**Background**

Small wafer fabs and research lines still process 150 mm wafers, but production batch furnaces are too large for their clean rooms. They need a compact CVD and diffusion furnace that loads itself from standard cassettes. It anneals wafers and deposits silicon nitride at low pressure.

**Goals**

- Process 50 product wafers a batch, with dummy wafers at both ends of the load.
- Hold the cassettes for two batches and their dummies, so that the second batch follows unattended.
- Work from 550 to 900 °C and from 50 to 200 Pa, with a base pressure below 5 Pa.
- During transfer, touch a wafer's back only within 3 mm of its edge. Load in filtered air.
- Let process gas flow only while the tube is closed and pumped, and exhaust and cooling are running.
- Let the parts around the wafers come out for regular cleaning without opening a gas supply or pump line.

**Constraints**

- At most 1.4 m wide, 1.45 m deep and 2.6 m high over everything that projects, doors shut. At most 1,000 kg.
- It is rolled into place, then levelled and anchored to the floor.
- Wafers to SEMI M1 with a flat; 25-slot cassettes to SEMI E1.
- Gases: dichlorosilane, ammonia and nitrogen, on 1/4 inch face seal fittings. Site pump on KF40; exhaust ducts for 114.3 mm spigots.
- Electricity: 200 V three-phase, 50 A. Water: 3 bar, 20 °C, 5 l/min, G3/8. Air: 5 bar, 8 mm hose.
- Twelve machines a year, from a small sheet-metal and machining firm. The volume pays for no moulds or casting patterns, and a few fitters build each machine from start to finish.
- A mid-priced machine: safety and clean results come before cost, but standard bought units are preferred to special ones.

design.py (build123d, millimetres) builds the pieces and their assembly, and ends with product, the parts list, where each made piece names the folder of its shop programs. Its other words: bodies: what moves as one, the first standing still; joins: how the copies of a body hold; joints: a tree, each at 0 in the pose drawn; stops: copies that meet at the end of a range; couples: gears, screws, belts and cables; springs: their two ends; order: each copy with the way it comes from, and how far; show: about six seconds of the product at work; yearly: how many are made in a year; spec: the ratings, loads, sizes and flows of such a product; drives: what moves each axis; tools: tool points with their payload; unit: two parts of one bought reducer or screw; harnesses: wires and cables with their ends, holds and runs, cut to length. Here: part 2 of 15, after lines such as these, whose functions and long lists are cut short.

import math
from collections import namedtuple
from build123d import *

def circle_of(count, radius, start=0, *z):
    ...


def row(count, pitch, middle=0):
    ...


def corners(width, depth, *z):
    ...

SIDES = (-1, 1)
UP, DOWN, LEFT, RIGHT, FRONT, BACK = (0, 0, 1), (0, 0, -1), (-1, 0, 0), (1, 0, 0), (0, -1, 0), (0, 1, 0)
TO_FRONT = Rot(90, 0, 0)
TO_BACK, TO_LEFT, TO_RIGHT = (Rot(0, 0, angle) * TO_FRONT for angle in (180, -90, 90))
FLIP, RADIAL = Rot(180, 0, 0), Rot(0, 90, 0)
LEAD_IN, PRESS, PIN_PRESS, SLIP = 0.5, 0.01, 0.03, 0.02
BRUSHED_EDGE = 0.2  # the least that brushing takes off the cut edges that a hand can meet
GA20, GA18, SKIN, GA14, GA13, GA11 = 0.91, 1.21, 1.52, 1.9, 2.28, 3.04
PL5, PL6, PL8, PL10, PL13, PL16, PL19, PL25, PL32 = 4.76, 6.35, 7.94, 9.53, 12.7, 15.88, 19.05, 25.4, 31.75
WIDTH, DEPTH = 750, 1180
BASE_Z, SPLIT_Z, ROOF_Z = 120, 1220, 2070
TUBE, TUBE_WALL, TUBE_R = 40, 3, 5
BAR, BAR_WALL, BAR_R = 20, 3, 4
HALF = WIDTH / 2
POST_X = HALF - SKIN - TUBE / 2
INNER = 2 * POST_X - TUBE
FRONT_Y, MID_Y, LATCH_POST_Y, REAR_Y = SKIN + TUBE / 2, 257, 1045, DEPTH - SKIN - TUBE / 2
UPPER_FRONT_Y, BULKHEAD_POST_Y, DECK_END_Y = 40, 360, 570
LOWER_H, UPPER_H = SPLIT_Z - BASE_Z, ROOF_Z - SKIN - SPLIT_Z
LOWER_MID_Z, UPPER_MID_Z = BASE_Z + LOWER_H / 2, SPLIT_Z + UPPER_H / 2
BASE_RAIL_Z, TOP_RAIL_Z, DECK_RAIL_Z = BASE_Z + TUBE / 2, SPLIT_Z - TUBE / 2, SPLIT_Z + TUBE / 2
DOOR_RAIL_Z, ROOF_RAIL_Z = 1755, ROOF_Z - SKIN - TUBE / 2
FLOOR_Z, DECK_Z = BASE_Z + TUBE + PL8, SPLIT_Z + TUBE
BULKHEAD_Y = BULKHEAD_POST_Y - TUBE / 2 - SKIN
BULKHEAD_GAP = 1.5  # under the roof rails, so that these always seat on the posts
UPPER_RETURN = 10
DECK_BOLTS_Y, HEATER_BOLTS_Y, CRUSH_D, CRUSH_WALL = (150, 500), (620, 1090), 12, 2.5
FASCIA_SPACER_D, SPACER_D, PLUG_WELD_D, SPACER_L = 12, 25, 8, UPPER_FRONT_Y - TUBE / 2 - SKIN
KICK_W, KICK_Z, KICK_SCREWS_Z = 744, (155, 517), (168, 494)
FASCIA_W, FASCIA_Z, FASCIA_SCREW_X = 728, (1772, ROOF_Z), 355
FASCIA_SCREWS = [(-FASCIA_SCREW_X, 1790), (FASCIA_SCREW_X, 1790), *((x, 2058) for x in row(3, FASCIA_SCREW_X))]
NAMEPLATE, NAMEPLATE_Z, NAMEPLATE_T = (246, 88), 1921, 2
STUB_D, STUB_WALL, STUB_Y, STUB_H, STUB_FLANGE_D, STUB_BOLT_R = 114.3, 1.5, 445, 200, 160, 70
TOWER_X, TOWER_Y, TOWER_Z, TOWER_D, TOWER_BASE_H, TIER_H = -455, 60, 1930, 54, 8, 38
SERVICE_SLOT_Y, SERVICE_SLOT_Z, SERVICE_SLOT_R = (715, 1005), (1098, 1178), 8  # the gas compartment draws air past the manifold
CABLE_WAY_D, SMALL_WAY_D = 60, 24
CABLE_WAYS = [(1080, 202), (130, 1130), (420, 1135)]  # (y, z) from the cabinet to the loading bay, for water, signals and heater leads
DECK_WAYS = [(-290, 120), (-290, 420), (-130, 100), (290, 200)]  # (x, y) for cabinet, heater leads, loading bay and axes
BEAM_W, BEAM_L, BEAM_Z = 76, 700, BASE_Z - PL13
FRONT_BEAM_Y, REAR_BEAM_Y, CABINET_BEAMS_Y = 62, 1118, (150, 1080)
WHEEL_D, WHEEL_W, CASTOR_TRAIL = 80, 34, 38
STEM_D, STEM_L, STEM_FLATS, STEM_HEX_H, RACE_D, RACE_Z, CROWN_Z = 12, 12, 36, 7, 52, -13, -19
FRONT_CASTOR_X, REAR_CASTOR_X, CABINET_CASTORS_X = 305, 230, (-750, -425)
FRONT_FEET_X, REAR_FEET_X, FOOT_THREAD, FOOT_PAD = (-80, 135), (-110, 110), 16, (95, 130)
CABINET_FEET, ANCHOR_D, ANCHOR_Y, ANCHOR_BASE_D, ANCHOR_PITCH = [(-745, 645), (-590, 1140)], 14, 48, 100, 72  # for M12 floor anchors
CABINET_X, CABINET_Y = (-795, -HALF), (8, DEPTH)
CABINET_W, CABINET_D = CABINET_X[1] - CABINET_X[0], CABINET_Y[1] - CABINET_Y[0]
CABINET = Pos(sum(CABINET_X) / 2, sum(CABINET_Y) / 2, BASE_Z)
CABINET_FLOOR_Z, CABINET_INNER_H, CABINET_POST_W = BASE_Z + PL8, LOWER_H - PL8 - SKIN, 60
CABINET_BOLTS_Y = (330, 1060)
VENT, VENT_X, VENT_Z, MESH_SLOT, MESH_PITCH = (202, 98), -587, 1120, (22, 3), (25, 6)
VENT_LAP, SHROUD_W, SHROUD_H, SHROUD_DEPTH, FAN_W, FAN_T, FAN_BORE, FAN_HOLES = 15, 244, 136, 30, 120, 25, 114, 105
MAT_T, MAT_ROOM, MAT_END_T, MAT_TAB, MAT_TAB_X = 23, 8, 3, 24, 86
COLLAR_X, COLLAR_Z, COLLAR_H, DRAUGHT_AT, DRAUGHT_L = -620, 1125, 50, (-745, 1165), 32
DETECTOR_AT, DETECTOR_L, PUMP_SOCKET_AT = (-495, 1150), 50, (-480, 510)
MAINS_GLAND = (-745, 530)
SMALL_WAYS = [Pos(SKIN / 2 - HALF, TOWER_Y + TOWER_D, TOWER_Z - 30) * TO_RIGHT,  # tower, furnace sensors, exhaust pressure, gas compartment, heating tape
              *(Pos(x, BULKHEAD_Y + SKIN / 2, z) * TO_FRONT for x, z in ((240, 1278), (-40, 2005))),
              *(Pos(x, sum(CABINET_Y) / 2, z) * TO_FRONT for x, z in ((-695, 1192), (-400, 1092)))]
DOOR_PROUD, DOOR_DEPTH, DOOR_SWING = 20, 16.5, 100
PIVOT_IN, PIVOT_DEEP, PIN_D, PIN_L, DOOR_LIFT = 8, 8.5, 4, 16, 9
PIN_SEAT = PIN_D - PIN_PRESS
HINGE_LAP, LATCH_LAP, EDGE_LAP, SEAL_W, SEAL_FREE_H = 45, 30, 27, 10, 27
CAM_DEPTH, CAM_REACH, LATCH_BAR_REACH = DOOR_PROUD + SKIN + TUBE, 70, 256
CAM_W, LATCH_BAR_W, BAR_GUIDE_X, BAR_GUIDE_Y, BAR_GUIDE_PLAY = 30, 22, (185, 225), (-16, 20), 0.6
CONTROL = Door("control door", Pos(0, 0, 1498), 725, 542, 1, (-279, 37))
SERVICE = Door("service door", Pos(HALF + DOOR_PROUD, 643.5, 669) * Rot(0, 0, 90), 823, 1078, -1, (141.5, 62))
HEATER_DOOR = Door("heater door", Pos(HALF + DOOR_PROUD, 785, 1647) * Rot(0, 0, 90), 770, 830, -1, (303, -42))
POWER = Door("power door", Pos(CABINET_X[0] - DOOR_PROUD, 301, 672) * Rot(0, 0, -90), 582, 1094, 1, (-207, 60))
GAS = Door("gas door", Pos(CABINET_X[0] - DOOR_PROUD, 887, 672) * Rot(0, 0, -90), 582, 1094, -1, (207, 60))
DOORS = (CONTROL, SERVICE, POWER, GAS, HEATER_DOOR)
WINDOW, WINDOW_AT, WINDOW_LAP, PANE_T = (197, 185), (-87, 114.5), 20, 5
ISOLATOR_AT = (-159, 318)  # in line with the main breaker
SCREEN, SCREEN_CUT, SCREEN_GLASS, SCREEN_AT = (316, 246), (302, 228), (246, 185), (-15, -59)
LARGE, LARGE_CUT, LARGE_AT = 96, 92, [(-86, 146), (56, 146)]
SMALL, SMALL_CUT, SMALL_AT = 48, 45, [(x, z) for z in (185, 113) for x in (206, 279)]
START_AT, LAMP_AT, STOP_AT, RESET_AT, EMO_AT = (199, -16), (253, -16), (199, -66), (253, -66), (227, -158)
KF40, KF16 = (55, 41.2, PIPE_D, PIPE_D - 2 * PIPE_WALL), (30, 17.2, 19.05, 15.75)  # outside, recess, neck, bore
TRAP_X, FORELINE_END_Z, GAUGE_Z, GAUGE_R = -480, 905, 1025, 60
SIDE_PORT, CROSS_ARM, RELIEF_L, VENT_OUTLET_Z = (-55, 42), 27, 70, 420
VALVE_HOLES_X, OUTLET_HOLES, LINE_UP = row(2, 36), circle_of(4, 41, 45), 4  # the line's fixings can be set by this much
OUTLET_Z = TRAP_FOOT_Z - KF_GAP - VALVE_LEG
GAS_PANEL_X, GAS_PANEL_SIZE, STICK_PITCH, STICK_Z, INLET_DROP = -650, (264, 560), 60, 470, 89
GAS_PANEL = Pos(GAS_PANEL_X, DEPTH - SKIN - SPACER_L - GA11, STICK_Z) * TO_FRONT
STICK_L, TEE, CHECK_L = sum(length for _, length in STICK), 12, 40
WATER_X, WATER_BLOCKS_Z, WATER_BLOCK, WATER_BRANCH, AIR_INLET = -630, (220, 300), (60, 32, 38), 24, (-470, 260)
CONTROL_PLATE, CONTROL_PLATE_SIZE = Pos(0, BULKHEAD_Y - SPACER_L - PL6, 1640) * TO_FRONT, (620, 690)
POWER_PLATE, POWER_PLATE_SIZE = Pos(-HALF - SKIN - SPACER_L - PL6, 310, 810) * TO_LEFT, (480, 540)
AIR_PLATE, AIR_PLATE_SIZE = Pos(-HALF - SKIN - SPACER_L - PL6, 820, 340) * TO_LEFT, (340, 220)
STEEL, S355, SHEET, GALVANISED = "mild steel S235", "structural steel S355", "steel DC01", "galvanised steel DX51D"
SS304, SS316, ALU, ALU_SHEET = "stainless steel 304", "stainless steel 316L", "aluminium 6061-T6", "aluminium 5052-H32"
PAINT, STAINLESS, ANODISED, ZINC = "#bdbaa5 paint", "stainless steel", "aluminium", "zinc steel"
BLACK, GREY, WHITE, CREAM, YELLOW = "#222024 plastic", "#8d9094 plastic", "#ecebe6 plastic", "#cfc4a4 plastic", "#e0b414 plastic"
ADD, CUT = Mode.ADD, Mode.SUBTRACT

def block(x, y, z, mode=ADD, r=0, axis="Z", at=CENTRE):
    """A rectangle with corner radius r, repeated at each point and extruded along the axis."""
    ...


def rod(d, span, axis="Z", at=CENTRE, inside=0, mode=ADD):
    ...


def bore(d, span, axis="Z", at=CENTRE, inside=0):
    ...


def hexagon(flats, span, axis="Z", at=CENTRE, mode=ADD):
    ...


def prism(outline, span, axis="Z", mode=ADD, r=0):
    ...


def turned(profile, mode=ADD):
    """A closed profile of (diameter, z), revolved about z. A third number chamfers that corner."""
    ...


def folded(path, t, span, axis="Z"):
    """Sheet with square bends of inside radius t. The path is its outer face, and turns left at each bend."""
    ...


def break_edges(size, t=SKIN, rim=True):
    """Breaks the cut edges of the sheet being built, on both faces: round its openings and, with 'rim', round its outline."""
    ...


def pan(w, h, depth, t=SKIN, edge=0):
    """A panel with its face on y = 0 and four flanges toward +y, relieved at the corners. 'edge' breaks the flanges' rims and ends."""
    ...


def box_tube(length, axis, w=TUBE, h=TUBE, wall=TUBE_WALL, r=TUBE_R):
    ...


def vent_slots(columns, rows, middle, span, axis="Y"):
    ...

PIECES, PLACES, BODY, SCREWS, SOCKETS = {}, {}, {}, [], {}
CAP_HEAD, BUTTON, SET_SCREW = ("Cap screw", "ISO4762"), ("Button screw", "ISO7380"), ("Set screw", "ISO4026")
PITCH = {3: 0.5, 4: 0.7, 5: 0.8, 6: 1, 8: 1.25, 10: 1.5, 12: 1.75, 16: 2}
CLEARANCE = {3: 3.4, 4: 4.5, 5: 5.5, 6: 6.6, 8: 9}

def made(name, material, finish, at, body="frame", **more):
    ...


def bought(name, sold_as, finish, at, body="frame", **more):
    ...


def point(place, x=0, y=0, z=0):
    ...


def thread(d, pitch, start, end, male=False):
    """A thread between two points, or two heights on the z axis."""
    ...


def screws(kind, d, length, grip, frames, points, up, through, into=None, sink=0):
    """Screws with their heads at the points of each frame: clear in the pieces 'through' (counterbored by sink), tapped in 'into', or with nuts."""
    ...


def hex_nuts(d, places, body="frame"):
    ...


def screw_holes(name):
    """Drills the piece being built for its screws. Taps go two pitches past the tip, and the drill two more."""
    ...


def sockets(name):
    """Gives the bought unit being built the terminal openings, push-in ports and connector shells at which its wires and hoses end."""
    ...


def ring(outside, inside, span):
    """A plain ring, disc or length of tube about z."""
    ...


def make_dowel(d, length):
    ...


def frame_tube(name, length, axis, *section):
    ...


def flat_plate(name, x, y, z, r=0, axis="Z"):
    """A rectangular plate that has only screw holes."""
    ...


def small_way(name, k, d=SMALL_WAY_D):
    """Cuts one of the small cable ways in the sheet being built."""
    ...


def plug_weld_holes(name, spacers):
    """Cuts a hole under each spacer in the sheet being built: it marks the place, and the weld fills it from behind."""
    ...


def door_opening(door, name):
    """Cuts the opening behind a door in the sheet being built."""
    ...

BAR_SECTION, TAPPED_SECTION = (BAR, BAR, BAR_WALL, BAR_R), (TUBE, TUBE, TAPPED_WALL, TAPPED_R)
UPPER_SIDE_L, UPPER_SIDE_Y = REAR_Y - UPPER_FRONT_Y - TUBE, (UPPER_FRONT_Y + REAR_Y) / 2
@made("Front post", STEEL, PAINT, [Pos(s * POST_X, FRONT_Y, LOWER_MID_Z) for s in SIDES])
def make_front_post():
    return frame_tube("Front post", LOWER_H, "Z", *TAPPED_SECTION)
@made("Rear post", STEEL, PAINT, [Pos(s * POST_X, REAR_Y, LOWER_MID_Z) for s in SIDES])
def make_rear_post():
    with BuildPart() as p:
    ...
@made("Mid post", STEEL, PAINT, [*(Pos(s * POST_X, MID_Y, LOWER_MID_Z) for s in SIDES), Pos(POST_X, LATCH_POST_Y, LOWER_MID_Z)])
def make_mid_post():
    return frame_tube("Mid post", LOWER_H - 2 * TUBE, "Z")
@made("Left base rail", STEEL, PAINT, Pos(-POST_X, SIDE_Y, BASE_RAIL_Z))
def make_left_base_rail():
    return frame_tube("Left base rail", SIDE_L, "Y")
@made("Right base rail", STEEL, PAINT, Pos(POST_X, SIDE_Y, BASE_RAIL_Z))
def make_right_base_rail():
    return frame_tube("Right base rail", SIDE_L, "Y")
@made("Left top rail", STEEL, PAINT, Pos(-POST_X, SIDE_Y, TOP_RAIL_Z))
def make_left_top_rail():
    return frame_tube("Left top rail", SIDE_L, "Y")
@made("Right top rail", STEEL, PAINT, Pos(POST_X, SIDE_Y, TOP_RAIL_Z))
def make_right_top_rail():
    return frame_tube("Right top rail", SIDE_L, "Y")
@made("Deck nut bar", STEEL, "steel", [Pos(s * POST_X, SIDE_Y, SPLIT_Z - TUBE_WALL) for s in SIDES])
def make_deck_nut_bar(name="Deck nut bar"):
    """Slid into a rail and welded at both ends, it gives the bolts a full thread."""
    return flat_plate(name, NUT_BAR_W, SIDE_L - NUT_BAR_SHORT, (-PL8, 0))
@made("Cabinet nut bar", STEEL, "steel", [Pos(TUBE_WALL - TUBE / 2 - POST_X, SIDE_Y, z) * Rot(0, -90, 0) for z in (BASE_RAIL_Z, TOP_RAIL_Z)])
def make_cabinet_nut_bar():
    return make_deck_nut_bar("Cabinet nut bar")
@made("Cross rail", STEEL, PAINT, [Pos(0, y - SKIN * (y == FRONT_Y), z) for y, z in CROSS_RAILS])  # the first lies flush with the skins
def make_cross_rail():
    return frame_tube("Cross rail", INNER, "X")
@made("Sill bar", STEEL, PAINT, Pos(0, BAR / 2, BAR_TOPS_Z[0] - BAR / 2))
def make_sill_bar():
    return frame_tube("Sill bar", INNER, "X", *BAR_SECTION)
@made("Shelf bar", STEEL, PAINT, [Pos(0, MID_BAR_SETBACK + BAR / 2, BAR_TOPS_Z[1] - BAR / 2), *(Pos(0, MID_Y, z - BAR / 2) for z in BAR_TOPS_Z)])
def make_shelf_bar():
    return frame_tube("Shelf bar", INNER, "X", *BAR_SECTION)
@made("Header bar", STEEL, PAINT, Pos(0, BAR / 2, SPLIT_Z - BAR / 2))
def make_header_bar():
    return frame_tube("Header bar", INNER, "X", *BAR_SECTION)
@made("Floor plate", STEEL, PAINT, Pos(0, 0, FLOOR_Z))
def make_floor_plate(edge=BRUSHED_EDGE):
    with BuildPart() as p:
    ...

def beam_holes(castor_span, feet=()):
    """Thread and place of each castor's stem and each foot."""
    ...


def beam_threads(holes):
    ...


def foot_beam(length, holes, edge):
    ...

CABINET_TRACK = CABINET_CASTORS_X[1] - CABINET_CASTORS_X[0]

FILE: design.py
FRONT_BEAM_HOLES, REAR_BEAM_HOLES, CABINET_BEAM_HOLES = beam_holes(2 * FRONT_CASTOR_X, FRONT_FEET_X), beam_holes(2 * REAR_CASTOR_X, REAR_FEET_X), beam_holes(CABINET_TRACK)


@made("Front foot beam", STEEL, PAINT, Pos(0, FRONT_BEAM_Y, BEAM_Z), threads=beam_threads(FRONT_BEAM_HOLES))
def make_front_foot_beam(edge=BRUSHED_EDGE):
    return foot_beam(BEAM_L, FRONT_BEAM_HOLES, edge)


@made("Rear foot beam", STEEL, PAINT, Pos(0, REAR_BEAM_Y, BEAM_Z), threads=beam_threads(REAR_BEAM_HOLES))
def make_rear_foot_beam(edge=BRUSHED_EDGE):
    return foot_beam(BEAM_L, REAR_BEAM_HOLES, edge)


def side_skin(side, flange, height):
    """A side sheet, folded round the front corner; the origin is at the foot of that corner."""
    folded([(-side * flange, 0), (0, 0), (0, DEPTH - SKIN)][::side], SKIN, (0, height))


@made("Lower right skin", SHEET, PAINT, Pos(HALF, 0, BASE_Z))
def make_lower_right_skin(edge=BRUSHED_EDGE):
    with BuildPart() as p:
        side_skin(1, TUBE + SKIN, LOWER_H)
        door_opening(SERVICE, "Lower right skin")
        screw_holes("Lower right skin")
        break_edges(edge)
    return p.part


def wall_openings(span, y0, z0):
    """The ways for pipes and cables between the cabinet and the loading bay, in a sheet whose origin is at y0, z0."""
    block(span, SERVICE_SLOT_Y, SERVICE_SLOT_Z, CUT, r=SERVICE_SLOT_R, axis="X", at=[(-y0, -z0)])
    bore(CABLE_WAY_D, span, "X", [(y - y0, z - z0) for y, z in CABLE_WAYS])


@made("Lower left skin", SHEET, PAINT, Pos(-HALF, 0, BASE_Z))
def make_lower_left_skin(edge=BRUSHED_EDGE):
    with BuildPart() as p:
        side_skin(-1, TUBE + SKIN, LOWER_H)
        wall_openings((0, SKIN), 0, BASE_Z)
        screw_holes("Lower left skin")
        break_edges(edge)
    return p.part


@made("Upper front post", STEEL, PAINT, [Pos(s * POST_X, UPPER_FRONT_Y, UPPER_MID_Z) for s in SIDES])
def make_upper_front_post():
    return frame_tube("Upper front post", UPPER_H, "Z")


@made("Upper rear post", STEEL, PAINT, [Pos(s * POST_X, REAR_Y, UPPER_MID_Z) for s in SIDES])
def make_upper_rear_post():
    return frame_tube("Upper rear post", UPPER_H, "Z", *TAPPED_SECTION)


@made("Bulkhead post", STEEL, PAINT, [Pos(s * POST_X, BULKHEAD_POST_Y, UPPER_MID_Z) for s in SIDES])
def make_bulkhead_post():
    return frame_tube("Bulkhead post", UPPER_H - 2 * TUBE, "Z")


JAMB_H = DOOR_RAIL_Z - DECK_RAIL_Z - TUBE


@made("Door jamb", STEEL, PAINT, Pos((INNER - BAR) / 2, DOOR_PROUD + BAR / 2, DECK_Z + JAMB_H / 2))
def make_door_jamb():
    """The control door's seal lands on it, inside the hinges."""
    return frame_tube("Door jamb", JAMB_H, "Z", *BAR_SECTION)


@made("Deck rail", STEEL, PAINT, [Pos(s * POST_X, UPPER_SIDE_Y, DECK_RAIL_Z) for s in SIDES])
def make_deck_rail():
    with BuildPart() as p:
        box_tube(UPPER_SIDE_L, "Y")
        bore(CRUSH_D + 0.1, TUBE, at=[(0, y - UPPER_SIDE_Y) for y in DECK_BOLTS_Y + HEATER_BOLTS_Y])
    return p.part


@made("Crush sleeve", STEEL, PAINT, [Pos(s * POST_X, y, DECK_RAIL_Z) for s in SIDES for y in DECK_BOLTS_Y + HEATER_BOLTS_Y])
def make_crush_sleeve():
    return ring(CRUSH_D, CRUSH_D - 2 * CRUSH_WALL, TUBE)


@made("Roof side rail", STEEL, PAINT, [Pos(s * POST_X, UPPER_SIDE_Y, ROOF_RAIL_Z) for s in SIDES])
def make_roof_side_rail():
    return frame_tube("Roof side rail", UPPER_SIDE_L, "Y")


@made("Roof rail", STEEL, PAINT, [Pos(0, y, ROOF_RAIL_Z) for y in (UPPER_FRONT_Y, BULKHEAD_POST_Y, REAR_Y)])
def make_roof_rail():
    return frame_tube("Roof rail", INNER, "X", *TAPPED_SECTION)


@made("Deck sheet", SHEET, PAINT, Pos(0, 0, DECK_Z))
def make_deck_sheet():
    with BuildPart() as p:
        block(2 * POST_X + TUBE / 2, (UPPER_FRONT_Y, DECK_END_Y - 1), (0, SKIN))
        block(TUBE + 2, TUBE + 2, (0, SKIN), CUT, at=[(s * POST_X, y) for s in SIDES for y in (UPPER_FRONT_Y, BULKHEAD_POST_Y)])
        bore(CABLE_WAY_D, (0, SKIN), at=DECK_WAYS)
        tie_bridges("Deck sheet")
        screw_holes("Deck sheet")
    return p.part


@made("Bulkhead", SHEET, PAINT, Pos(0, BULKHEAD_Y, DECK_Z + SKIN))
def make_bulkhead():
    with BuildPart() as p:
        block(2 * POST_X + TUBE / 2, (0, SKIN), (0, UPPER_H - 2 * TUBE - SKIN - BULKHEAD_GAP))
        plug_weld_holes("Bulkhead", PLACES["Weld spacer"][:4])
        small_way("Bulkhead", 1)
        small_way("Bulkhead", 2, CLEARANCE[6])
    return p.part


@made("Upper right skin", SHEET, PAINT, Pos(HALF, 0, SPLIT_Z))
def make_upper_right_skin(edge=BRUSHED_EDGE):
    with BuildPart() as p:
        side_skin(1, UPPER_RETURN, UPPER_H)
        door_opening(HEATER_DOOR, "Upper right skin")
        break_edges(edge)
    return p.part


@made("Upper left skin", SHEET, PAINT, Pos(-HALF, 0, SPLIT_Z))
def make_upper_left_skin(edge=BRUSHED_EDGE):
    with BuildPart() as p:
        side_skin(-1, UPPER_RETURN, UPPER_H)
        small_way("Upper left skin", 0)
        break_edges(edge)
    return p.part


def plate_corners(size, z=0):
    return corners(size[0] - 24, size[1] - 24, z)


MOUNTS = [(CONTROL_PLATE, CONTROL_PLATE_SIZE, PL6), (POWER_PLATE, POWER_PLATE_SIZE, PL6), (AIR_PLATE, AIR_PLATE_SIZE, PL6),
          (GAS_PANEL * Pos(0, STICK_L / 2), GAS_PANEL_SIZE, GA11)]


@made("Weld spacer", STEEL, PAINT, [frame * Pos(c) for frame, size, t in MOUNTS for c in plate_corners(size, -t)])
def make_weld_spacer():
    return ring(SPACER_D, 6, (-SPACER_L, 0))  # tapped M6


@made("Fascia spacer", STEEL, PAINT, [Pos(x, SKIN, z) * TO_FRONT for x, z in FASCIA_SCREWS])
def make_fascia_spacer():
    return ring(FASCIA_SPACER_D, 4, (-SPACER_L, 0))  # tapped M4


@made("Kick panel", SHEET, PAINT, Pos(0, 0, KICK_Z[0]))
def make_kick_panel(edge=BRUSHED_EDGE):
    with BuildPart() as p:
        block(KICK_W, (-SKIN, 0), (0, KICK_Z[1] - KICK_Z[0]), r=2, axis="Y")
        screw_holes("Kick panel")
        break_edges(edge)
    return p.part


@made("Fascia", SHEET, PAINT, Pos(0, 0, sum(FASCIA_Z) / 2))
def make_fascia(edge=BRUSHED_EDGE):
    with BuildPart() as p:
        pan(FASCIA_W, FASCIA_Z[1] - FASCIA_Z[0], DOOR_PROUD - 1, edge=edge)
        screw_holes("Fascia")
    return p.part


@made("Nameplate", "acrylic", "#e6dcd6 plastic", Pos(0, 0, NAMEPLATE_Z) * TO_FRONT)
def make_nameplate():
    return flat_plate("Nameplate", *NAMEPLATE, (0, NAMEPLATE_T), 5)


@made("Nameplate back", GALVANISED, ZINC, Pos(0, SKIN, NAMEPLATE_Z) * TO_FRONT)
def make_nameplate_back():
    return flat_plate("Nameplate back", *NAMEPLATE, (-GA11, 0), 5)


@made("Roof", SHEET, PAINT, Pos(0, 0, ROOF_Z))
def make_roof(edge=BRUSHED_EDGE):
    with BuildPart() as p:
        block(WIDTH, (DOOR_PROUD, DEPTH), (-SKIN, 0))
        bore(STUB_D - 2 * STUB_WALL, (-SKIN, 0), at=[(0, STUB_Y)])
        screw_holes("Roof")
        break_edges(edge)
    return p.part


@made("Lower rear panel", SHEET, PAINT, Pos(0, DEPTH, LOWER_MID_Z))
def make_lower_rear_panel(name="Lower rear panel", height=LOWER_H, edge=BRUSHED_EDGE):
    with BuildPart() as p:
        block(WIDTH - 2, (-SKIN, 0), height - 2, r=2, axis="Y")
        vent_slots(7, 8, (0, 170 - height / 2), (-SKIN, 0))
        screw_holes(name)
        break_edges(edge)
    return p.part


@made("Upper rear panel", SHEET, PAINT, Pos(0, DEPTH, UPPER_MID_Z))
def make_upper_rear_panel(edge=BRUSHED_EDGE):
    return make_lower_rear_panel("Upper rear panel", UPPER_H, edge)


DUCTS = [Pos(0, STUB_Y, ROOF_Z), Pos(COLLAR_X, DEPTH, COLLAR_Z) * TO_BACK]


@made("Duct flange", SS304, STAINLESS, DUCTS)
def make_duct_flange():
    with BuildPart() as p:
        rod(STUB_FLANGE_D, (0, GA11), inside=STUB_D - 2 * STUB_WALL)
        screw_holes("Duct flange")
    return p.part


@made("Exhaust stub", SS304, STAINLESS, DUCTS[0] * Pos(0, 0, GA11))
def make_exhaust_stub():
    return ring(STUB_D, STUB_D - 2 * STUB_WALL, (0, STUB_H))


@made("Exhaust collar", SS304, STAINLESS, DUCTS[1] * Pos(0, 0, GA11))
def make_exhaust_collar():
    return ring(STUB_D, STUB_D - 2 * STUB_WALL, (0, COLLAR_H))


TOWER = Pos(TOWER_X, TOWER_Y, TOWER_Z)


@made("Tower bracket", STEEL, PAINT, TOWER)
def make_tower_bracket():
    wall = -HALF - TOWER_X
    with BuildPart() as p:
        folded([(-20, -PL5), (wall, -PL5), (wall, 40)], PL5, 40, "Y")
        bore(14, (-PL5, 0))
        screw_holes("Tower bracket")
    return p.part


SIGNAL_TOWER = "three-tier LED signal tower 24 V 3 W"


@bought("Tower base", SIGNAL_TOWER, WHITE, TOWER, grams=110)
def make_tower_base():
    with BuildPart() as p:
        turned([(0, 0), (TOWER_D - 6, 0), (TOWER_D, 3), (TOWER_D, TOWER_BASE_H), (16, TOWER_BASE_H), (16, TOWER_BASE_H + 3 * TIER_H - 4),
                (0, TOWER_BASE_H + 3 * TIER_H - 4)])
        screw_holes("Tower base")
    return p.part


@bought("Green tier", SIGNAL_TOWER, "#0e7a52 plastic", TOWER * Pos(0, 0, TOWER_BASE_H), grams=40)
@bought("Amber tier", SIGNAL_TOWER, "#d9650d plastic", TOWER * Pos(0, 0, TOWER_BASE_H + TIER_H), grams=40)
def make_tier():
    with BuildPart() as p:
        turned([(16.2, 0), (TOWER_D - 2, 0), (TOWER_D, 1), (TOWER_D, TIER_H), (TOWER_D - 6, TIER_H), (TOWER_D - 6, 3), (16.2, 3)])
    return p.part


@bought("Red tier", SIGNAL_TOWER, "#a81424 plastic", TOWER * Pos(0, 0, TOWER_BASE_H + 2 * TIER_H), grams=50)
def make_top_tier():
    with BuildPart() as p:
        turned([(16.2, 0), (TOWER_D - 2, 0), (TOWER_D, 1), (TOWER_D, TIER_H + 2), (TOWER_D - 6, TIER_H + 5), (0, TIER_H + 5), (0, TIER_H - 3),
                (16.2, TIER_H - 3)])
    return p.part


# ---------------------------------------------------------------- Utility cabinet
@made("Cabinet shell", SHEET, PAINT, CABINET)
def make_cabinet_shell(edge=BRUSHED_EDGE):
    x, y = CABINET_W / 2, CABINET_D / 2
    x0, y0, _ = CABINET.position
    rear = (y - SKIN, y)
    with BuildPart() as p:
        folded([(-x, -y), (x, -y), (x, y), (-x, y)], SKIN, (0, LOWER_H))
        block(VENT[0], (-y, SKIN - y), VENT[1], CUT, r=2, axis="Y", at=[(VENT_X - x0, VENT_Z - BASE_Z)])
        bore(26, rear, "Y", [(WATER_X - x0, z - BASE_Z) for z in WATER_BLOCKS_Z])  # water ports
        plug_weld_holes("Cabinet shell", PLACES["Weld spacer"][12:])
        break_edges(edge)  # the main cabinet and the fittings cover the other openings
        wall_openings((x - SKIN, x), y0, BASE_Z)
        # Services in the rear wall: exhaust, pump, gases, vent, air, draught switch, gas detector, the pump's signal
        bore(STUB_D - 2 * STUB_WALL, rear, "Y", [(COLLAR_X - x0, COLLAR_Z - BASE_Z)])
        bore(KF40[0] + 3, rear, "Y", [(TRAP_X - x0, OUTLET_Z - BASE_Z)])
        block(CLEARANCE[4], rear, CLEARANCE[4] + LINE_UP, CUT, r=2, axis="Y", at=[(TRAP_X - x0 + u, OUTLET_Z - BASE_Z + v) for u, v in OUTLET_HOLES])
        bore(15, rear, "Y", [(u - x0, STICK_Z - INLET_DROP - BASE_Z) for u in row(4, STICK_PITCH, GAS_PANEL_X)])
        bore(15, rear, "Y", [(TRAP_X - x0, VENT_OUTLET_Z - BASE_Z)])
        bore(16.5, rear, "Y", [(u - x0, z - BASE_Z) for u, z in (AIR_INLET, DRAUGHT_AT, DETECTOR_AT, PUMP_SOCKET_AT)])
        plug_weld_holes("Cabinet shell", PLACES["Weld spacer"][4:12])
        screw_holes("Cabinet shell")
    return p.part


@made("Cabinet floor", STEEL, PAINT, CABINET)
def make_cabinet_floor():
    with BuildPart() as p:
        block(CABINET_W - 2 * SKIN, CABINET_D - 2 * SKIN, (0, PL8), r=3)
        bore(32, (0, PL8), at=[tuple(point(CABINET.inverse(), *MAINS_GLAND)[:2])])  # tapped M32 x 1.5
        bore(FOOT_THREAD, (0, PL8), at=[tuple(point(CABINET.inverse(), *at)[:2]) for at in CABINET_FEET])  # tapped M16
        screw_holes("Cabinet floor")
    return p.part


@made("Cabinet top", SHEET, PAINT, CABINET * Pos(0, 0, LOWER_H))
def make_cabinet_top():
    return flat_plate("Cabinet top", CABINET_W - 2 * SKIN, CABINET_D - 2 * SKIN, (-SKIN, 0), 2)


@made("Cabinet door frame", SHEET, PAINT, CABINET * Pos(-CABINET_W / 2, 0, 0))
def make_cabinet_door_frame(edge=BRUSHED_EDGE):
    with BuildPart() as p:
        block((0, SKIN), CABINET_D - 2 * SKIN, (0, LOWER_H))
        door_opening(POWER, "Cabinet door frame")
        door_opening(GAS, "Cabinet door frame")
        break_edges(edge)
    return p.part


@made("Cabinet post", STEEL, PAINT, CABINET * Pos(SKIN + (TUBE - CABINET_W) / 2, 0, PL8 + CABINET_INNER_H / 2))
def make_cabinet_post():
    return frame_tube("Cabinet post", CABINET_INNER_H, "Z", TUBE, CABINET_POST_W)


PARTITION_W, PARTITION_WAY = CABINET_W - 2 * SKIN - TUBE, (-45, 375)


@made("Cabinet partition", SHEET, PAINT, CABINET * Pos(CABINET_W / 2 - SKIN, 0, PL8))
def make_cabinet_partition():
    with BuildPart() as p:
        block((-PARTITION_W, 0), SKIN, (0, CABINET_INNER_H))
        bore(CABLE_WAY_D, SKIN, "Y", [PARTITION_WAY])
        small_way("Cabinet partition", 3)
        small_way("Cabinet partition", 4)
    return p.part


@made("Cabinet beam", STEEL, PAINT, [Pos(sum(CABINET_CASTORS_X) / 2, y, BEAM_Z) for y in CABINET_BEAMS_Y], threads=beam_threads(CABINET_BEAM_HOLES))
def make_cabinet_beam(edge=BRUSHED_EDGE):
    return foot_beam(CABINET_TRACK + BEAM_W, CABINET_BEAM_HOLES, edge)


VENT_SCREEN = Pos(VENT_X, CABINET_Y[0] + SKIN, VENT_Z) * TO_BACK


@made("Vent screen", SHEET, PAINT, VENT_SCREEN)
def make_vent_screen(edge=BRUSHED_EDGE):
    places = [Pos(x, y) for x in row(VENT[0] // MESH_PITCH[0], MESH_PITCH[0]) for y in row(VENT[1] // MESH_PITCH[1], MESH_PITCH[1])]
    with BuildPart() as p:
        extrude(Face(Wire.make_rect(VENT[0] + 2 * VENT_LAP, VENT[1] + 2 * VENT_LAP), [at * Wire.make_rect(*MESH_SLOT) for at in places]), SKIN, UP)
        if edge:  # the slots' edges are broken on the side that a hand meets
            mouth = Face(Wire.make_rect(MESH_SLOT[0] + 2 * edge, MESH_SLOT[1] + 2 * edge))
            extrude([at * mouth for at in places], edge, UP, taper=45, mode=CUT)
    return p.part


@made("Fan shroud", STEEL, PAINT, VENT_SCREEN)
def make_fan_shroud():
    """A channel welded over the screen. It carries the fan, and the filter slides into it from below."""
    x = SHROUD_W / 2
    with BuildPart() as p:
        folded([(x, 0), (x, SHROUD_DEPTH), (-x, SHROUD_DEPTH), (-x, 0)], PL5, SHROUD_H, "Y")
        bore(FAN_BORE, (SHROUD_DEPTH - PL5, SHROUD_DEPTH))
        screw_holes("Fan shroud")
    return p.part


MAT_TAB_AT = (MAT_TAB_X, (MAT_TAB - SHROUD_H) / 2)


@bought("Filter mat", f"washable filter mat G3 in a slide-in frame, {MAT_T} mm thick", "#a5a496 plastic", VENT_SCREEN,
        material="ABS V0", grams=110)
def make_filter_mat():
    """The frame's end plate stops on the shroud, and one screw holds its tab."""
    w, back, tab = SHROUD_W - 2 * PL5 - 1, SKIN + MAT_T, (SHROUD_DEPTH, SHROUD_DEPTH + MAT_END_T)
    with BuildPart() as p:
        block(w, SHROUD_H, (SKIN, back), r=PL5, axis="Y")
        block(*VENT, (back - MAT_ROOM, back), CUT, r=4)  # the fan draws on the whole mat through this room
        block(w, (-SHROUD_H / 2 - MAT_END_T, -SHROUD_H / 2), (SKIN, tab[1]))
        block(MAT_TAB, MAT_TAB, tab, at=[MAT_TAB_AT])
        screw_holes("Filter mat")
    return p.part


MAT_SCREW = screws(BUTTON, 4, 8, MAT_END_T, VENT_SCREEN, [(*MAT_TAB_AT, SHROUD_DEPTH + MAT_END_T)], UP, ["Filter mat"], "Fan shroud")


@bought("Wall grommet", "rubber edge grommet 60 for 3 mm wall", "black rubber", [Pos(-HALF, y, z) * TO_RIGHT for y, z in CABLE_WAYS],
        material="rubber EPDM", grams=12)
def make_wall_grommet(wall=2 * SKIN, d=CABLE_WAY_D, lip=3):
    with BuildPart() as p:
        rod(d + 2 * lip, wall + 5, inside=d + 2 * lip - 12)
        bore(d + 8, wall, inside=d)
    return p.part


@bought("Sheet grommet", "rubber edge grommet 60 for 1.5 mm sheet", "black rubber", [*(Pos(x, y, DECK_Z + SKIN / 2) for x, y in DECK_WAYS),
        PLACES["Cabinet partition"][0] * TO_FRONT * Pos(PARTITION_WAY)], material="rubber EPDM", grams=10)
def make_sheet_grommet():
    return make_wall_grommet(SKIN)


@bought("Small grommet", f"rubber edge grommet {SMALL_WAY_D} for 1.5 mm sheet", "black rubber", [SMALL_WAYS[k] for k in (0, 1, 3, 4)],
        material="rubber EPDM", grams=3)
def make_small_grommet():
    return make_wall_grommet(SKIN, SMALL_WAY_D, 2)


@bought("Slot edging", "silicone edge protector for 3 mm wall, 0.75 m", "black rubber",
        Pos(-HALF, sum(SERVICE_SLOT_Y) / 2, sum(SERVICE_SLOT_Z) / 2) * TO_RIGHT, material="silicone", grams=18)
def make_slot_edging():
    w, h = (end - start for start, end in (SERVICE_SLOT_Y, SERVICE_SLOT_Z))
    with BuildPart() as p:
        block(w + 3, h + 3, 2 * SKIN + 4, r=SERVICE_SLOT_R + 1.5)
        block(w + 6, h + 6, 2 * SKIN, CUT)
        block(w, h, 2 * SKIN, r=SERVICE_SLOT_R)
        block(w - 4, h - 4, 2 * SKIN + 4, CUT, r=SERVICE_SLOT_R - 2)
    return p.part


TAP_NUT = hex_nuts(6, [SMALL_WAYS[2] * Pos(0, 0, -SKIN / 2) * FLIP])


@bought("Pressure tap", "push-in bulkhead fitting M6 for 4 mm hose", STAINLESS, SMALL_WAYS[2] * Pos(0, 0, SKIN / 2), grams=9,
        threads=[thread(6, PITCH[6], 0, -9, True)])
def make_pressure_tap():
    with BuildPart() as p:
        turned([(0, -9), (6, -9), (6, 0), (8, 0), (8, 16), (0, 16)])
        hexagon(10, (0, 5))
        bore(2.5, (-9, 16))
    return p.part


# ---------------------------------------------------------------- Castors and feet
CASTOR = f"swivel castor with M{STEM_D} stem, {WHEEL_D} mm polyurethane wheel, 250 kg"
CASTOR_PLATES = [*(Pos(s * x, y, BEAM_Z) for x, y in ((FRONT_CASTOR_X, FRONT_BEAM_Y), (REAR_CASTOR_X, REAR_BEAM_Y)) for s in SIDES),
                 *(Pos(x, y, BEAM_Z) for y in CABINET_BEAMS_Y for x in CABINET_CASTORS_X)]
CASTOR_FORKS = [plate * Rot(0, 0, swivel) for plate, swivel in zip(CASTOR_PLATES, (-130, 200, 90, 90, -75, 90, 90, 90))]
AXLE = (CASTOR_TRAIL, WHEEL_D / 2 - BEAM_Z)


@bought("Castor fork", CASTOR, "#6d6450 paint", CASTOR_FORKS, grams=560, threads=[thread(STEM_D, PITCH[STEM_D], 0, STEM_L, True)])
def make_castor_fork():
    """With its swivel race and stem. A spanner takes the hexagon from the side."""
    x, z = AXLE
    with BuildPart() as p:
        turned([(0, RACE_Z), (RACE_D, RACE_Z), (RACE_D, -STEM_HEX_H, 2), (STEM_D, -STEM_HEX_H), (STEM_D, STEM_L, LEAD_IN), (0, STEM_L)])
        hexagon(STEM_FLATS, (-STEM_HEX_H, 0))
        prism([(-20, RACE_Z), (20, RACE_Z), (x + 14, z + 2), (x + 6, z - 12), (x - 10, z - 12), (-20, -30)], WHEEL_W + 10, "Y", r=5)
        block((-30, 60), WHEEL_W + 2, (z - 20, CROWN_Z), CUT)
        rod(10, WHEEL_W + 10, "Y", [AXLE])
        for s in SIDES:
            hexagon(16, (s * (WHEEL_W / 2 + 5), s * (WHEEL_W / 2 + 11)), "Y", [AXLE])
    return p.part


@bought("Castor wheel", CASTOR, "#26222a plastic", [fork * Pos(AXLE[0], 0, AXLE[1]) * TO_FRONT for fork in CASTOR_FORKS], grams=330)
def make_castor_wheel():
    with BuildPart() as p:
        rod(WHEEL_D, WHEEL_W)
        fillet(p.edges().filter_by(GeomType.CIRCLE), 5)
        bore(10.1, WHEEL_W)
        for s in SIDES:
            bore(WHEEL_D - 24, (s * WHEEL_W / 2, s * (WHEEL_W / 2 - 4)), inside=26)
    return p.part


FEET = [Pos(x, FRONT_BEAM_Y, PL32) for x in FRONT_FEET_X]
ANCHOR_FEET = [*((x, REAR_BEAM_Y, BEAM_Z) for x in REAR_FEET_X), *((*at, BASE_Z) for at in CABINET_FEET)]  # where their stems enter


@bought("Levelling foot", "bolt-down levelling foot M16 x 100, 64 mm base", ZINC, FEET, grams=330, threads=[thread(FOOT_THREAD, 2, 22, 110, True)])
def make_levelling_foot():
    with BuildPart() as p:
        turned([(0, 0), (64, 0), (64, 4), (34, 4), (26, 12), (FOOT_THREAD, 12), (FOOT_THREAD, 110), (0, 110)])
        hexagon(19, (12, 22))
        screw_holes("Levelling foot")
    return p.part


@made("Foot plate", STEEL, "#cfae74 paint", [foot * Pos(0, 0, -PL32) for foot in FEET])
def make_foot_plate():
    with BuildPart() as p:
        block(*FOOT_PAD, (0, PL32), r=4)
        bore(ANCHOR_D, (0, PL32), at=[(0, ANCHOR_Y)])  # for a floor anchor
        screw_holes("Foot plate")
    return p.part


@bought("Anchor foot", f"levelling foot M16 x 125, {ANCHOR_BASE_D} mm base with two holes for floor anchors, 15 kN", ZINC,
        [Pos(x, y) for x, y, _ in ANCHOR_FEET], grams=620, threads=[thread(FOOT_THREAD, 2, 28, 140, True)])
def make_anchor_foot():
    with BuildPart() as p:
        turned([(0, 0), (ANCHOR_BASE_D, 0), (ANCHOR_BASE_D, 6, 1), (40, 6), (26, 18), (FOOT_THREAD, 18), (FOOT_THREAD, 140), (0, 140)])
        hexagon(19, (18, 28))
        bore(ANCHOR_D, (0, 6), at=[(x, 0) for x in row(2, ANCHOR_PITCH)])
    return p.part


ANCHOR_SPAN = FRONT_FEET_X[1] - FRONT_FEET_X[0]


@made("Anchor bracket", SS304, STAINLESS, Pos(sum(FRONT_FEET_X) / 2, FRONT_BEAM_Y, BEAM_Z))
def make_anchor_bracket(edge=BRUSHED_EDGE):
    front = -BEAM_W / 2 - 4
    with BuildPart() as p:
        folded([(22, 0), (front, 0), (front, -34)], GA11, ANCHOR_SPAN + 44, "X")
        block(58, (front, front + GA11), (-28, -14), CUT, r=2, axis="Y", at=[(x, 0) for x in row(3, 86)])  # for the tie-down straps
        bore(FOOT_THREAD + 1, (-GA11, 0), at=[(x, 0) for x in row(2, ANCHOR_SPAN)])
        break_edges(edge, GA11)
    return p.part


FOOT_NUTS = hex_nuts(FOOT_THREAD, [foot * Pos(0, 0, BEAM_Z - PL32 - GA11) * FLIP for foot in FEET])
ANCHOR_NUTS = hex_nuts(FOOT_THREAD, [Pos(at) * FLIP for at in ANCHOR_FEET])
FOOT_SCREWS = screws(BUTTON, 6, 16, 4, FEET, [(x, 0, 4) for x in row(2, 49)], UP, ["Levelling foot"], "Foot plate")
SKINS = {-1: "Lower left skin", 1: "Lower right skin"}
TOP_RAILS = {-1: "Left top rail", 1: "Right top rail"}
KICK_SCREWS = [screws(BUTTON, 4, 8, 2 * SKIN, Pos(s * POST_X, -SKIN, 0), [(0, 0, z) for z in KICK_SCREWS_Z], FRONT, ["Kick panel", SKINS[s]],
                      "Front post") for s in SIDES]
FASCIA_FIXING = screws(BUTTON, 4, 10, SKIN, Pos(), [(x, 0, z) for x, z in FASCIA_SCREWS], FRONT, ["Fascia"], "Fascia spacer")
NAMEPLATE_SCREWS = screws(BUTTON, 3, 8, NAMEPLATE_T + SKIN, PLACES["Nameplate"], corners(NAMEPLATE[0] - 14, NAMEPLATE[1] - 14, NAMEPLATE_T), UP,
                          ["Nameplate", "Fascia"], "Nameplate back")
ROOF_SCREWS = screws(BUTTON, 4, 8, SKIN, PLACES["Roof rail"], [(x, 0, TUBE / 2 + SKIN) for x in row(3, 300)], UP, ["Roof"], "Roof rail")
REAR_SCREWS = [screws(BUTTON, 4, 8, SKIN, PLACES[post], [(0, TUBE / 2 + SKIN, z) for z in row(3, height / 2 - 60)], BACK, [panel], post)
               for panel, post, height in (("Lower rear panel", "Rear post", LOWER_H), ("Upper rear panel", "Upper rear post", UPPER_H))]
DUCT_SCREWS = [screws(BUTTON, 4, 8, SKIN, duct, circle_of(4, STUB_BOLT_R, 45, -SKIN), DOWN, [wall], "Duct flange")
               for duct, wall in zip(DUCTS, ("Roof", "Cabinet shell"))]
TOWER_SCREWS = screws(CAP_HEAD, 3, 10, PL5, TOWER, [(x, 0, -PL5) for x in row(2, 28)], DOWN, ["Tower bracket"], "Tower base")
DECK_BOLTS = [screws(CAP_HEAD, 6, 60, SKIN + TUBE + TUBE_WALL, Pos(s * POST_X, 0, DECK_Z + SKIN), [(0, y, 0) for y in DECK_BOLTS_Y], UP,
                     ["Deck sheet", TOP_RAILS[s]], "Deck nut bar") for s in SIDES]
CABINET_BOLTS = [screws(BUTTON, 6, 16, 2 * SKIN + TUBE_WALL, Pos(-HALF - SKIN, 0, z), [(0, y, 0) for y in CABINET_BOLTS_Y], LEFT,
                        ["Cabinet shell", "Lower left skin", rail], "Cabinet nut bar")
                 for z, rail in ((BASE_RAIL_Z, "Left base rail"), (TOP_RAIL_Z, "Left top rail"))]


# ================================================================ Steel doors
def pivot(door, z=0):
    return door.place * Pos(door.hand * (door.w / 2 - PIVOT_IN), PIVOT_DEEP, z)

def on_door(door, at, out=0):
    """A place on a door's face, its z pointing out of the machine."""
    return door.place * TO_FRONT * Pos(*at, out)


def door_pan(door, edge):
    pan(door.w, door.h, DOOR_DEPTH, edge=edge)
    bore(22.5, (0, SKIN), "Y", [door.latch])


@made("Control door", SHEET, PAINT, CONTROL.place, CONTROL.name)
def make_control_door(edge=BRUSHED_EDGE):
    face = (0, SKIN)
    with BuildPart() as p:
        door_pan(CONTROL, edge)
        block(SCREEN_CUT[0], face, SCREEN_CUT[1], CUT, axis="Y", at=[SCREEN_AT])
        block(LARGE_CUT, face, LARGE_CUT, CUT, axis="Y", at=LARGE_AT)  # IEC 61554
        block(SMALL_CUT, face, SMALL_CUT, CUT, axis="Y", at=SMALL_AT)
        bore(22.3, face, "Y", [START_AT, STOP_AT, RESET_AT, EMO_AT])  # IEC 60947-5-1
        bore(16.2, face, "Y", [LAMP_AT])
        screw_holes("Control door")
    return p.part


WINDOW_STUDS = [(WINDOW_AT[0] + x, WINDOW_AT[1] + z) for x, z in corners(WINDOW[0] + WINDOW_LAP, WINDOW[1] + WINDOW_LAP)]


@made("Service door", SHEET, PAINT, SERVICE.place, SERVICE.name)
def make_service_door(edge=BRUSHED_EDGE):
    with BuildPart() as p:
        door_pan(SERVICE, edge)
        block(WINDOW[0], (0, SKIN), WINDOW[1], CUT, r=4, axis="Y", at=[WINDOW_AT])
        break_edges(edge, rim=False)
        bore(4, (0, SKIN), "Y", WINDOW_STUDS)
        screw_holes("Service door")
    return p.part


@made("Heater door", SHEET, PAINT, HEATER_DOOR.place, HEATER_DOOR.name)
def make_heater_door(edge=BRUSHED_EDGE):
    with BuildPart() as p:
        door_pan(HEATER_DOOR, edge)
        screw_holes("Heater door")
    return p.part


@made("Power door", SHEET, PAINT, POWER.place, POWER.name)
def make_power_door(edge=BRUSHED_EDGE):
    with BuildPart() as p:
        door_pan(POWER, edge)
        vent_slots(6, 22, (0, 240 - POWER.h / 2), (0, SKIN))  # beside the transformer
        bore(22.3, (0, SKIN), "Y", [ISOLATOR_AT])
        screw_holes("Power door")
        break_edges(edge, rim=False)
    return p.part


@made("Gas door", SHEET, PAINT, GAS.place, GAS.name)
def make_gas_door(edge=BRUSHED_EDGE):
    with BuildPart() as p:
        door_pan(GAS, edge)
        vent_slots(5, 3, (0, 110 - GAS.h / 2), (0, SKIN))
        screw_holes("Gas door")
        break_edges(edge, rim=False)
    return p.part


@made("Window pane", "PC", "#3a2c14 clear", on_door(SERVICE, WINDOW_AT, -SKIN), SERVICE.name)
def make_window_pane():
    with BuildPart() as p:
        block(WINDOW[0] + 2 * WINDOW_LAP, WINDOW[1] + 2 * WINDOW_LAP, (-PANE_T, 0), r=5)
        bore(5, (-PANE_T, 0), at=corners(WINDOW[0] + WINDOW_LAP, WINDOW[1] + WINDOW_LAP))
    return p.part


@bought("Window stud", "STUD M4x12", PAINT, [on_door(SERVICE, at) * FLIP for at in WINDOW_STUDS], SERVICE.name)
def make_stud():
    return ring(4, 0, (0, 12))


WINDOW_NUTS = hex_nuts(4, [on_door(SERVICE, at, -SKIN - PANE_T) * FLIP for at in WINDOW_STUDS], SERVICE.name)
DOOR_BODIES = [door.name for door in DOORS]
HINGES = [(door, pivot(door, z)) for door in DOORS for z in (18 - door.h / 2, door.h / 2 - 22)]


@made("Hinge bracket", STEEL, PAINT, [place * Rot(0, 90 - 90 * door.hand, 0) for door, place in HINGES])
def make_hinge_bracket():
    """Cranked, so that the door's flange swings round it and stops on its arm."""
    foot = DOOR_PROUD - PIVOT_DEEP
    with BuildPart() as p:
        prism([(0, -5), (0, 5), (-13, 5), (-13, foot), (-26, foot), (-26, 0), (-21, -5)], PL8)
        rod(10, PL8)
        bore(PIN_D + 0.2, PL8)
    return p.part


@made("Hinge lug", STEEL, PAINT, [place * Pos(0, 0, PL8) * Rot(0, 90 - 90 * door.hand, 0) for door, place in HINGES], DOOR_BODIES)
def make_hinge_lug():
    foot = SKIN - PIVOT_DEEP
    with BuildPart() as p:
        prism([(-25, foot), (4.8, foot), (4.8, 0), (-21, 0), (-25, -4)], PL8)
        rod(9.6, PL8)
        bore(PIN_SEAT, PL8)
    return p.part


@bought("Hinge pin", f"ISO2338 {PIN_D}x{PIN_L}", STAINLESS, [place * Pos(0, 0, 1.5 * PL8 - PIN_L) for _, place in HINGES], DOOR_BODIES)
def make_hinge_pin():
    return make_dowel(PIN_D, PIN_L)


def door_seal(door):
    """Sponge profile inside the door, clear of the hinges."""
    latch_side, hinge_side, high = 8 - door.w / 2, door.w / 2 - HINGE_LAP + SEAL_W, door.h - 16
    with BuildPart() as p:
        block((latch_side, hinge_side), (SKIN, DOOR_PROUD), high)
        block((latch_side + SEAL_W, hinge_side - SEAL_W), (SKIN, DOOR_PROUD), high - 2 * SEAL_W, CUT)
    return p.part


def seal_of(name, *doors):
    return bought(name, f"self-adhesive soft EPDM sponge profile {SEAL_W} x {SEAL_FREE_H}, {(doors[0].w + doors[0].h) / 500:.1f} m", "black rubber",
                  [door.place * Rot(0, 90 - 90 * door.hand, 0) for door in doors], [door.name for door in doors], material="foam", grams=90)


@seal_of("Control door seal", CONTROL)
def make_control_door_seal():
    return door_seal(CONTROL)


@seal_of("Service door seal", SERVICE)
def make_service_door_seal():
    return door_seal(SERVICE)


@seal_of("Cabinet door seal", POWER, GAS)
def make_cabinet_door_seal():
    return door_seal(POWER)


@seal_of("Heater door seal", HEATER_DOOR)
def make_heater_door_seal():
    return door_seal(HEATER_DOOR)


LATCH, LOCK = "quarter-turn lever latch with key and detent, 130 long", "quarter-turn latch with key and detent, 64 long"
LATCHES = [on_door(door, door.latch) for door in DOORS]
LATCH_BODIES = [f"{door.name} latch" for door in DOORS]
LATCH_L, LOCK_L, LATCH_HEAD = 130, 64, 19


@bought("Latch housing", LATCH, "chrome", LATCHES[:4], DOOR_BODIES[:4], grams=150)
def make_latch_housing(name="Latch housing", length=LATCH_L):
    with BuildPart() as p:
        block(30, (LATCH_HEAD - length, LATCH_HEAD), (0, 7), r=8)
        chamfer(p.edges().group_by(Axis.Z)[-1], 2)
        rod(22, (10 - CAM_DEPTH, 0))
        bore(12.1, (-CAM_DEPTH, 7))
        screw_holes(name)
    return p.part


@bought("Latch lever", LATCH, "chrome", LATCHES[:4], LATCH_BODIES[:4], grams=110)
def make_latch_lever(name="Latch lever", length=LATCH_L):
    with BuildPart() as p:
        block(18, (LATCH_HEAD + 6 - length, 12), (7, 12), r=6)
        bore(11, (11, 12), at=[(0, LATCH_HEAD + 16 - length)], inside=8)  # key cylinder
        rod(12, (-CAM_DEPTH, 7))
        block(8, 8, (-CAM_DEPTH - PL5 + 0.2, -CAM_DEPTH))
        screw_holes(name)
    return p.part


@bought("Lock housing", LOCK, PAINT, LATCHES[4], HEATER_DOOR.name, grams=100)
def make_lock_housing():
    return make_latch_housing("Lock housing", LOCK_L)


@bought("Lock lever", LOCK, "chrome", LATCHES[4], LATCH_BODIES[4], grams=80)
def make_lock_lever():
    return make_latch_lever("Lock lever", LOCK_L)


CAMS = [latch * Pos(0, 0, -CAM_DEPTH) * Rot(0, 0, 90 + 90 * door.hand) for door, latch in zip(DOORS, LATCHES)]


@made("Latch cam", S355, ZINC, CAMS[:1] + CAMS[2:], LATCH_BODIES[:1] + LATCH_BODIES[2:])
def make_latch_cam(reach=CAM_REACH, width=CAM_W):
    with BuildPart() as p:
        block((-width / 2, reach), width, (-PL5, 0), r=8)
        block(8.2, 8.2, (-PL5, 0), CUT)
    return p.part


@made("Latch bar", S355, ZINC, CAMS[1], LATCH_BODIES[1])
def make_latch_bar():
    return make_latch_cam(LATCH_BAR_REACH, LATCH_BAR_W)


@made("Latch bar guide", STEEL, PAINT, LATCHES[1], SERVICE.name)
def make_latch_bar_guide():
    """The bar swings up into this channel, which takes the pull on the door close to the post."""
    (mouth, web), lip = BAR_GUIDE_Y, -CAM_DEPTH - PL5 - BAR_GUIDE_PLAY - GA11
    with BuildPart() as p:
        folded([(mouth, lip), (web, lip), (web, -SKIN), (mouth, -SKIN)], GA11, BAR_GUIDE_X, "X")
    return p.part


@made("Latch keeper", SHEET, PAINT, Pos(-POST_X, UPPER_FRONT_Y + TUBE / 2, LATCHES[0].position.Z))
def make_latch_keeper():
    return flat_plate("Latch keeper", TUBE - 2 * TUBE_R, (0, SKIN), 50, 2, "Y")


SWITCH_TABS = [on_door(door, (door.hand * (110 - door.w / 2), door.h / 2 - 56), -DOOR_PROUD) for door in DOORS]


@made("Switch tab", STEEL, PAINT, SWITCH_TABS)
def make_switch_tab():
    with BuildPart() as p:
        block(28, (-14, 36), (0, PL10), r=3)
        bore(12, (0, PL10))  # tapped M12 x 1
    return p.part


@bought("Door switch", "coded magnetic safety switch M12, two contacts closed only by its own magnet, 24 V 0.2 A", BLACK, SWITCH_TABS, grams=35,
        threads=[thread(12, 1, 0, 10, True)])
def make_door_switch():
    with BuildPart() as p:
        turned([(0, -30), (18, -30), (18, 0), (12, 0), (12, 10), (0, 10)])
        hexagon(19, (-6, 0))
        sockets("Door switch")
    return p.part


@bought("Door magnet", "self-adhesive coded magnet 18 x 5 for a safety switch", YELLOW, [tab * Pos(0, 0, DOOR_PROUD - SKIN) * FLIP for tab in SWITCH_TABS],
        DOOR_BODIES, grams=5)
def make_door_magnet():
    return ring(18, 0, (0, 5))


DOOR_PANS = ["Control door", "Service door", "Power door", "Gas door", "Heater door"]
LATCH_SCREWS = [screws(BUTTON, 3, 6, SKIN, latch, [(0, y, -SKIN) for y in (-20, 29 - (LOCK_L if k == 4 else LATCH_L))], DOWN, [name],
                       "Lock housing" if k == 4 else "Latch housing")
                for k, (latch, name) in enumerate(zip(LATCHES, DOOR_PANS))]
CAM_SCREWS = [screws(BUTTON, 6, 12, 0.2, latch, [(0, 0, -CAM_DEPTH - PL5)], DOWN, [], "Lock lever" if k == 4 else "Latch lever")
              for k, latch in enumerate(LATCHES)]


# ---------------------------------------------------------------- Instruments on the control door
def on_panel(name, sold_as, finish, places, out=0, **more):
    return bought(name, sold_as, finish, [on_door(CONTROL, at, out) for at in places], CONTROL.name, **more)


def instrument(name, size, cut, depth, window, window_up, keys):
    """A bezel with its display recess and keys, and the case behind the door."""
    with BuildPart() as p:
        block(*size, (0, 6), r=3)
        chamfer(p.edges().group_by(Axis.Z)[-1], 1.5)
        block(*window, (5, 6), CUT, at=[(0, window_up)])
        if keys:
            block(size[0] / 8, size[1] / 10, (6, 6.8), r=1, at=[(x, -0.36 * size[1]) for x in row(keys, size[0] / 5)])
        block(cut[0] - 0.6, cut[1] - 0.6, (-depth, 0))
        block(cut[0] / 4, cut[1] - 10, (-depth - 8, -depth), at=[(x, 0) for x in row(2, 0.7 * cut[0])])  # terminals
        screw_holes(name)
        sockets(name)
    return p.part


def panel_clip(cut):
    with BuildPart() as p:
        block(cut[0] + 9, cut[1] + 9, (-10, 0), r=2)
        block(cut[0] - 0.6, cut[1] - 0.6, (-10, 0), CUT)
    return p.part


TOUCH_PANEL = "12.1 inch touch panel 24 V 25 W"
CONTROLLER, LIMITER = "96 x 96 programme controller 200 V 10 W", "48 x 48 over-temperature limit controller 200 V 5 W"
LARGE_WINDOW, LARGE_WINDOW_UP, SMALL_WINDOW, SMALL_WINDOW_UP = (68, 54), 5, (34, 27), 4


@on_panel("Touch panel", TOUCH_PANEL, "#332d2b plastic", [SCREEN_AT], grams=2100)
def make_touch_panel():
    return instrument("Touch panel", SCREEN, SCREEN_CUT, 46, SCREEN_GLASS, 0, 0)
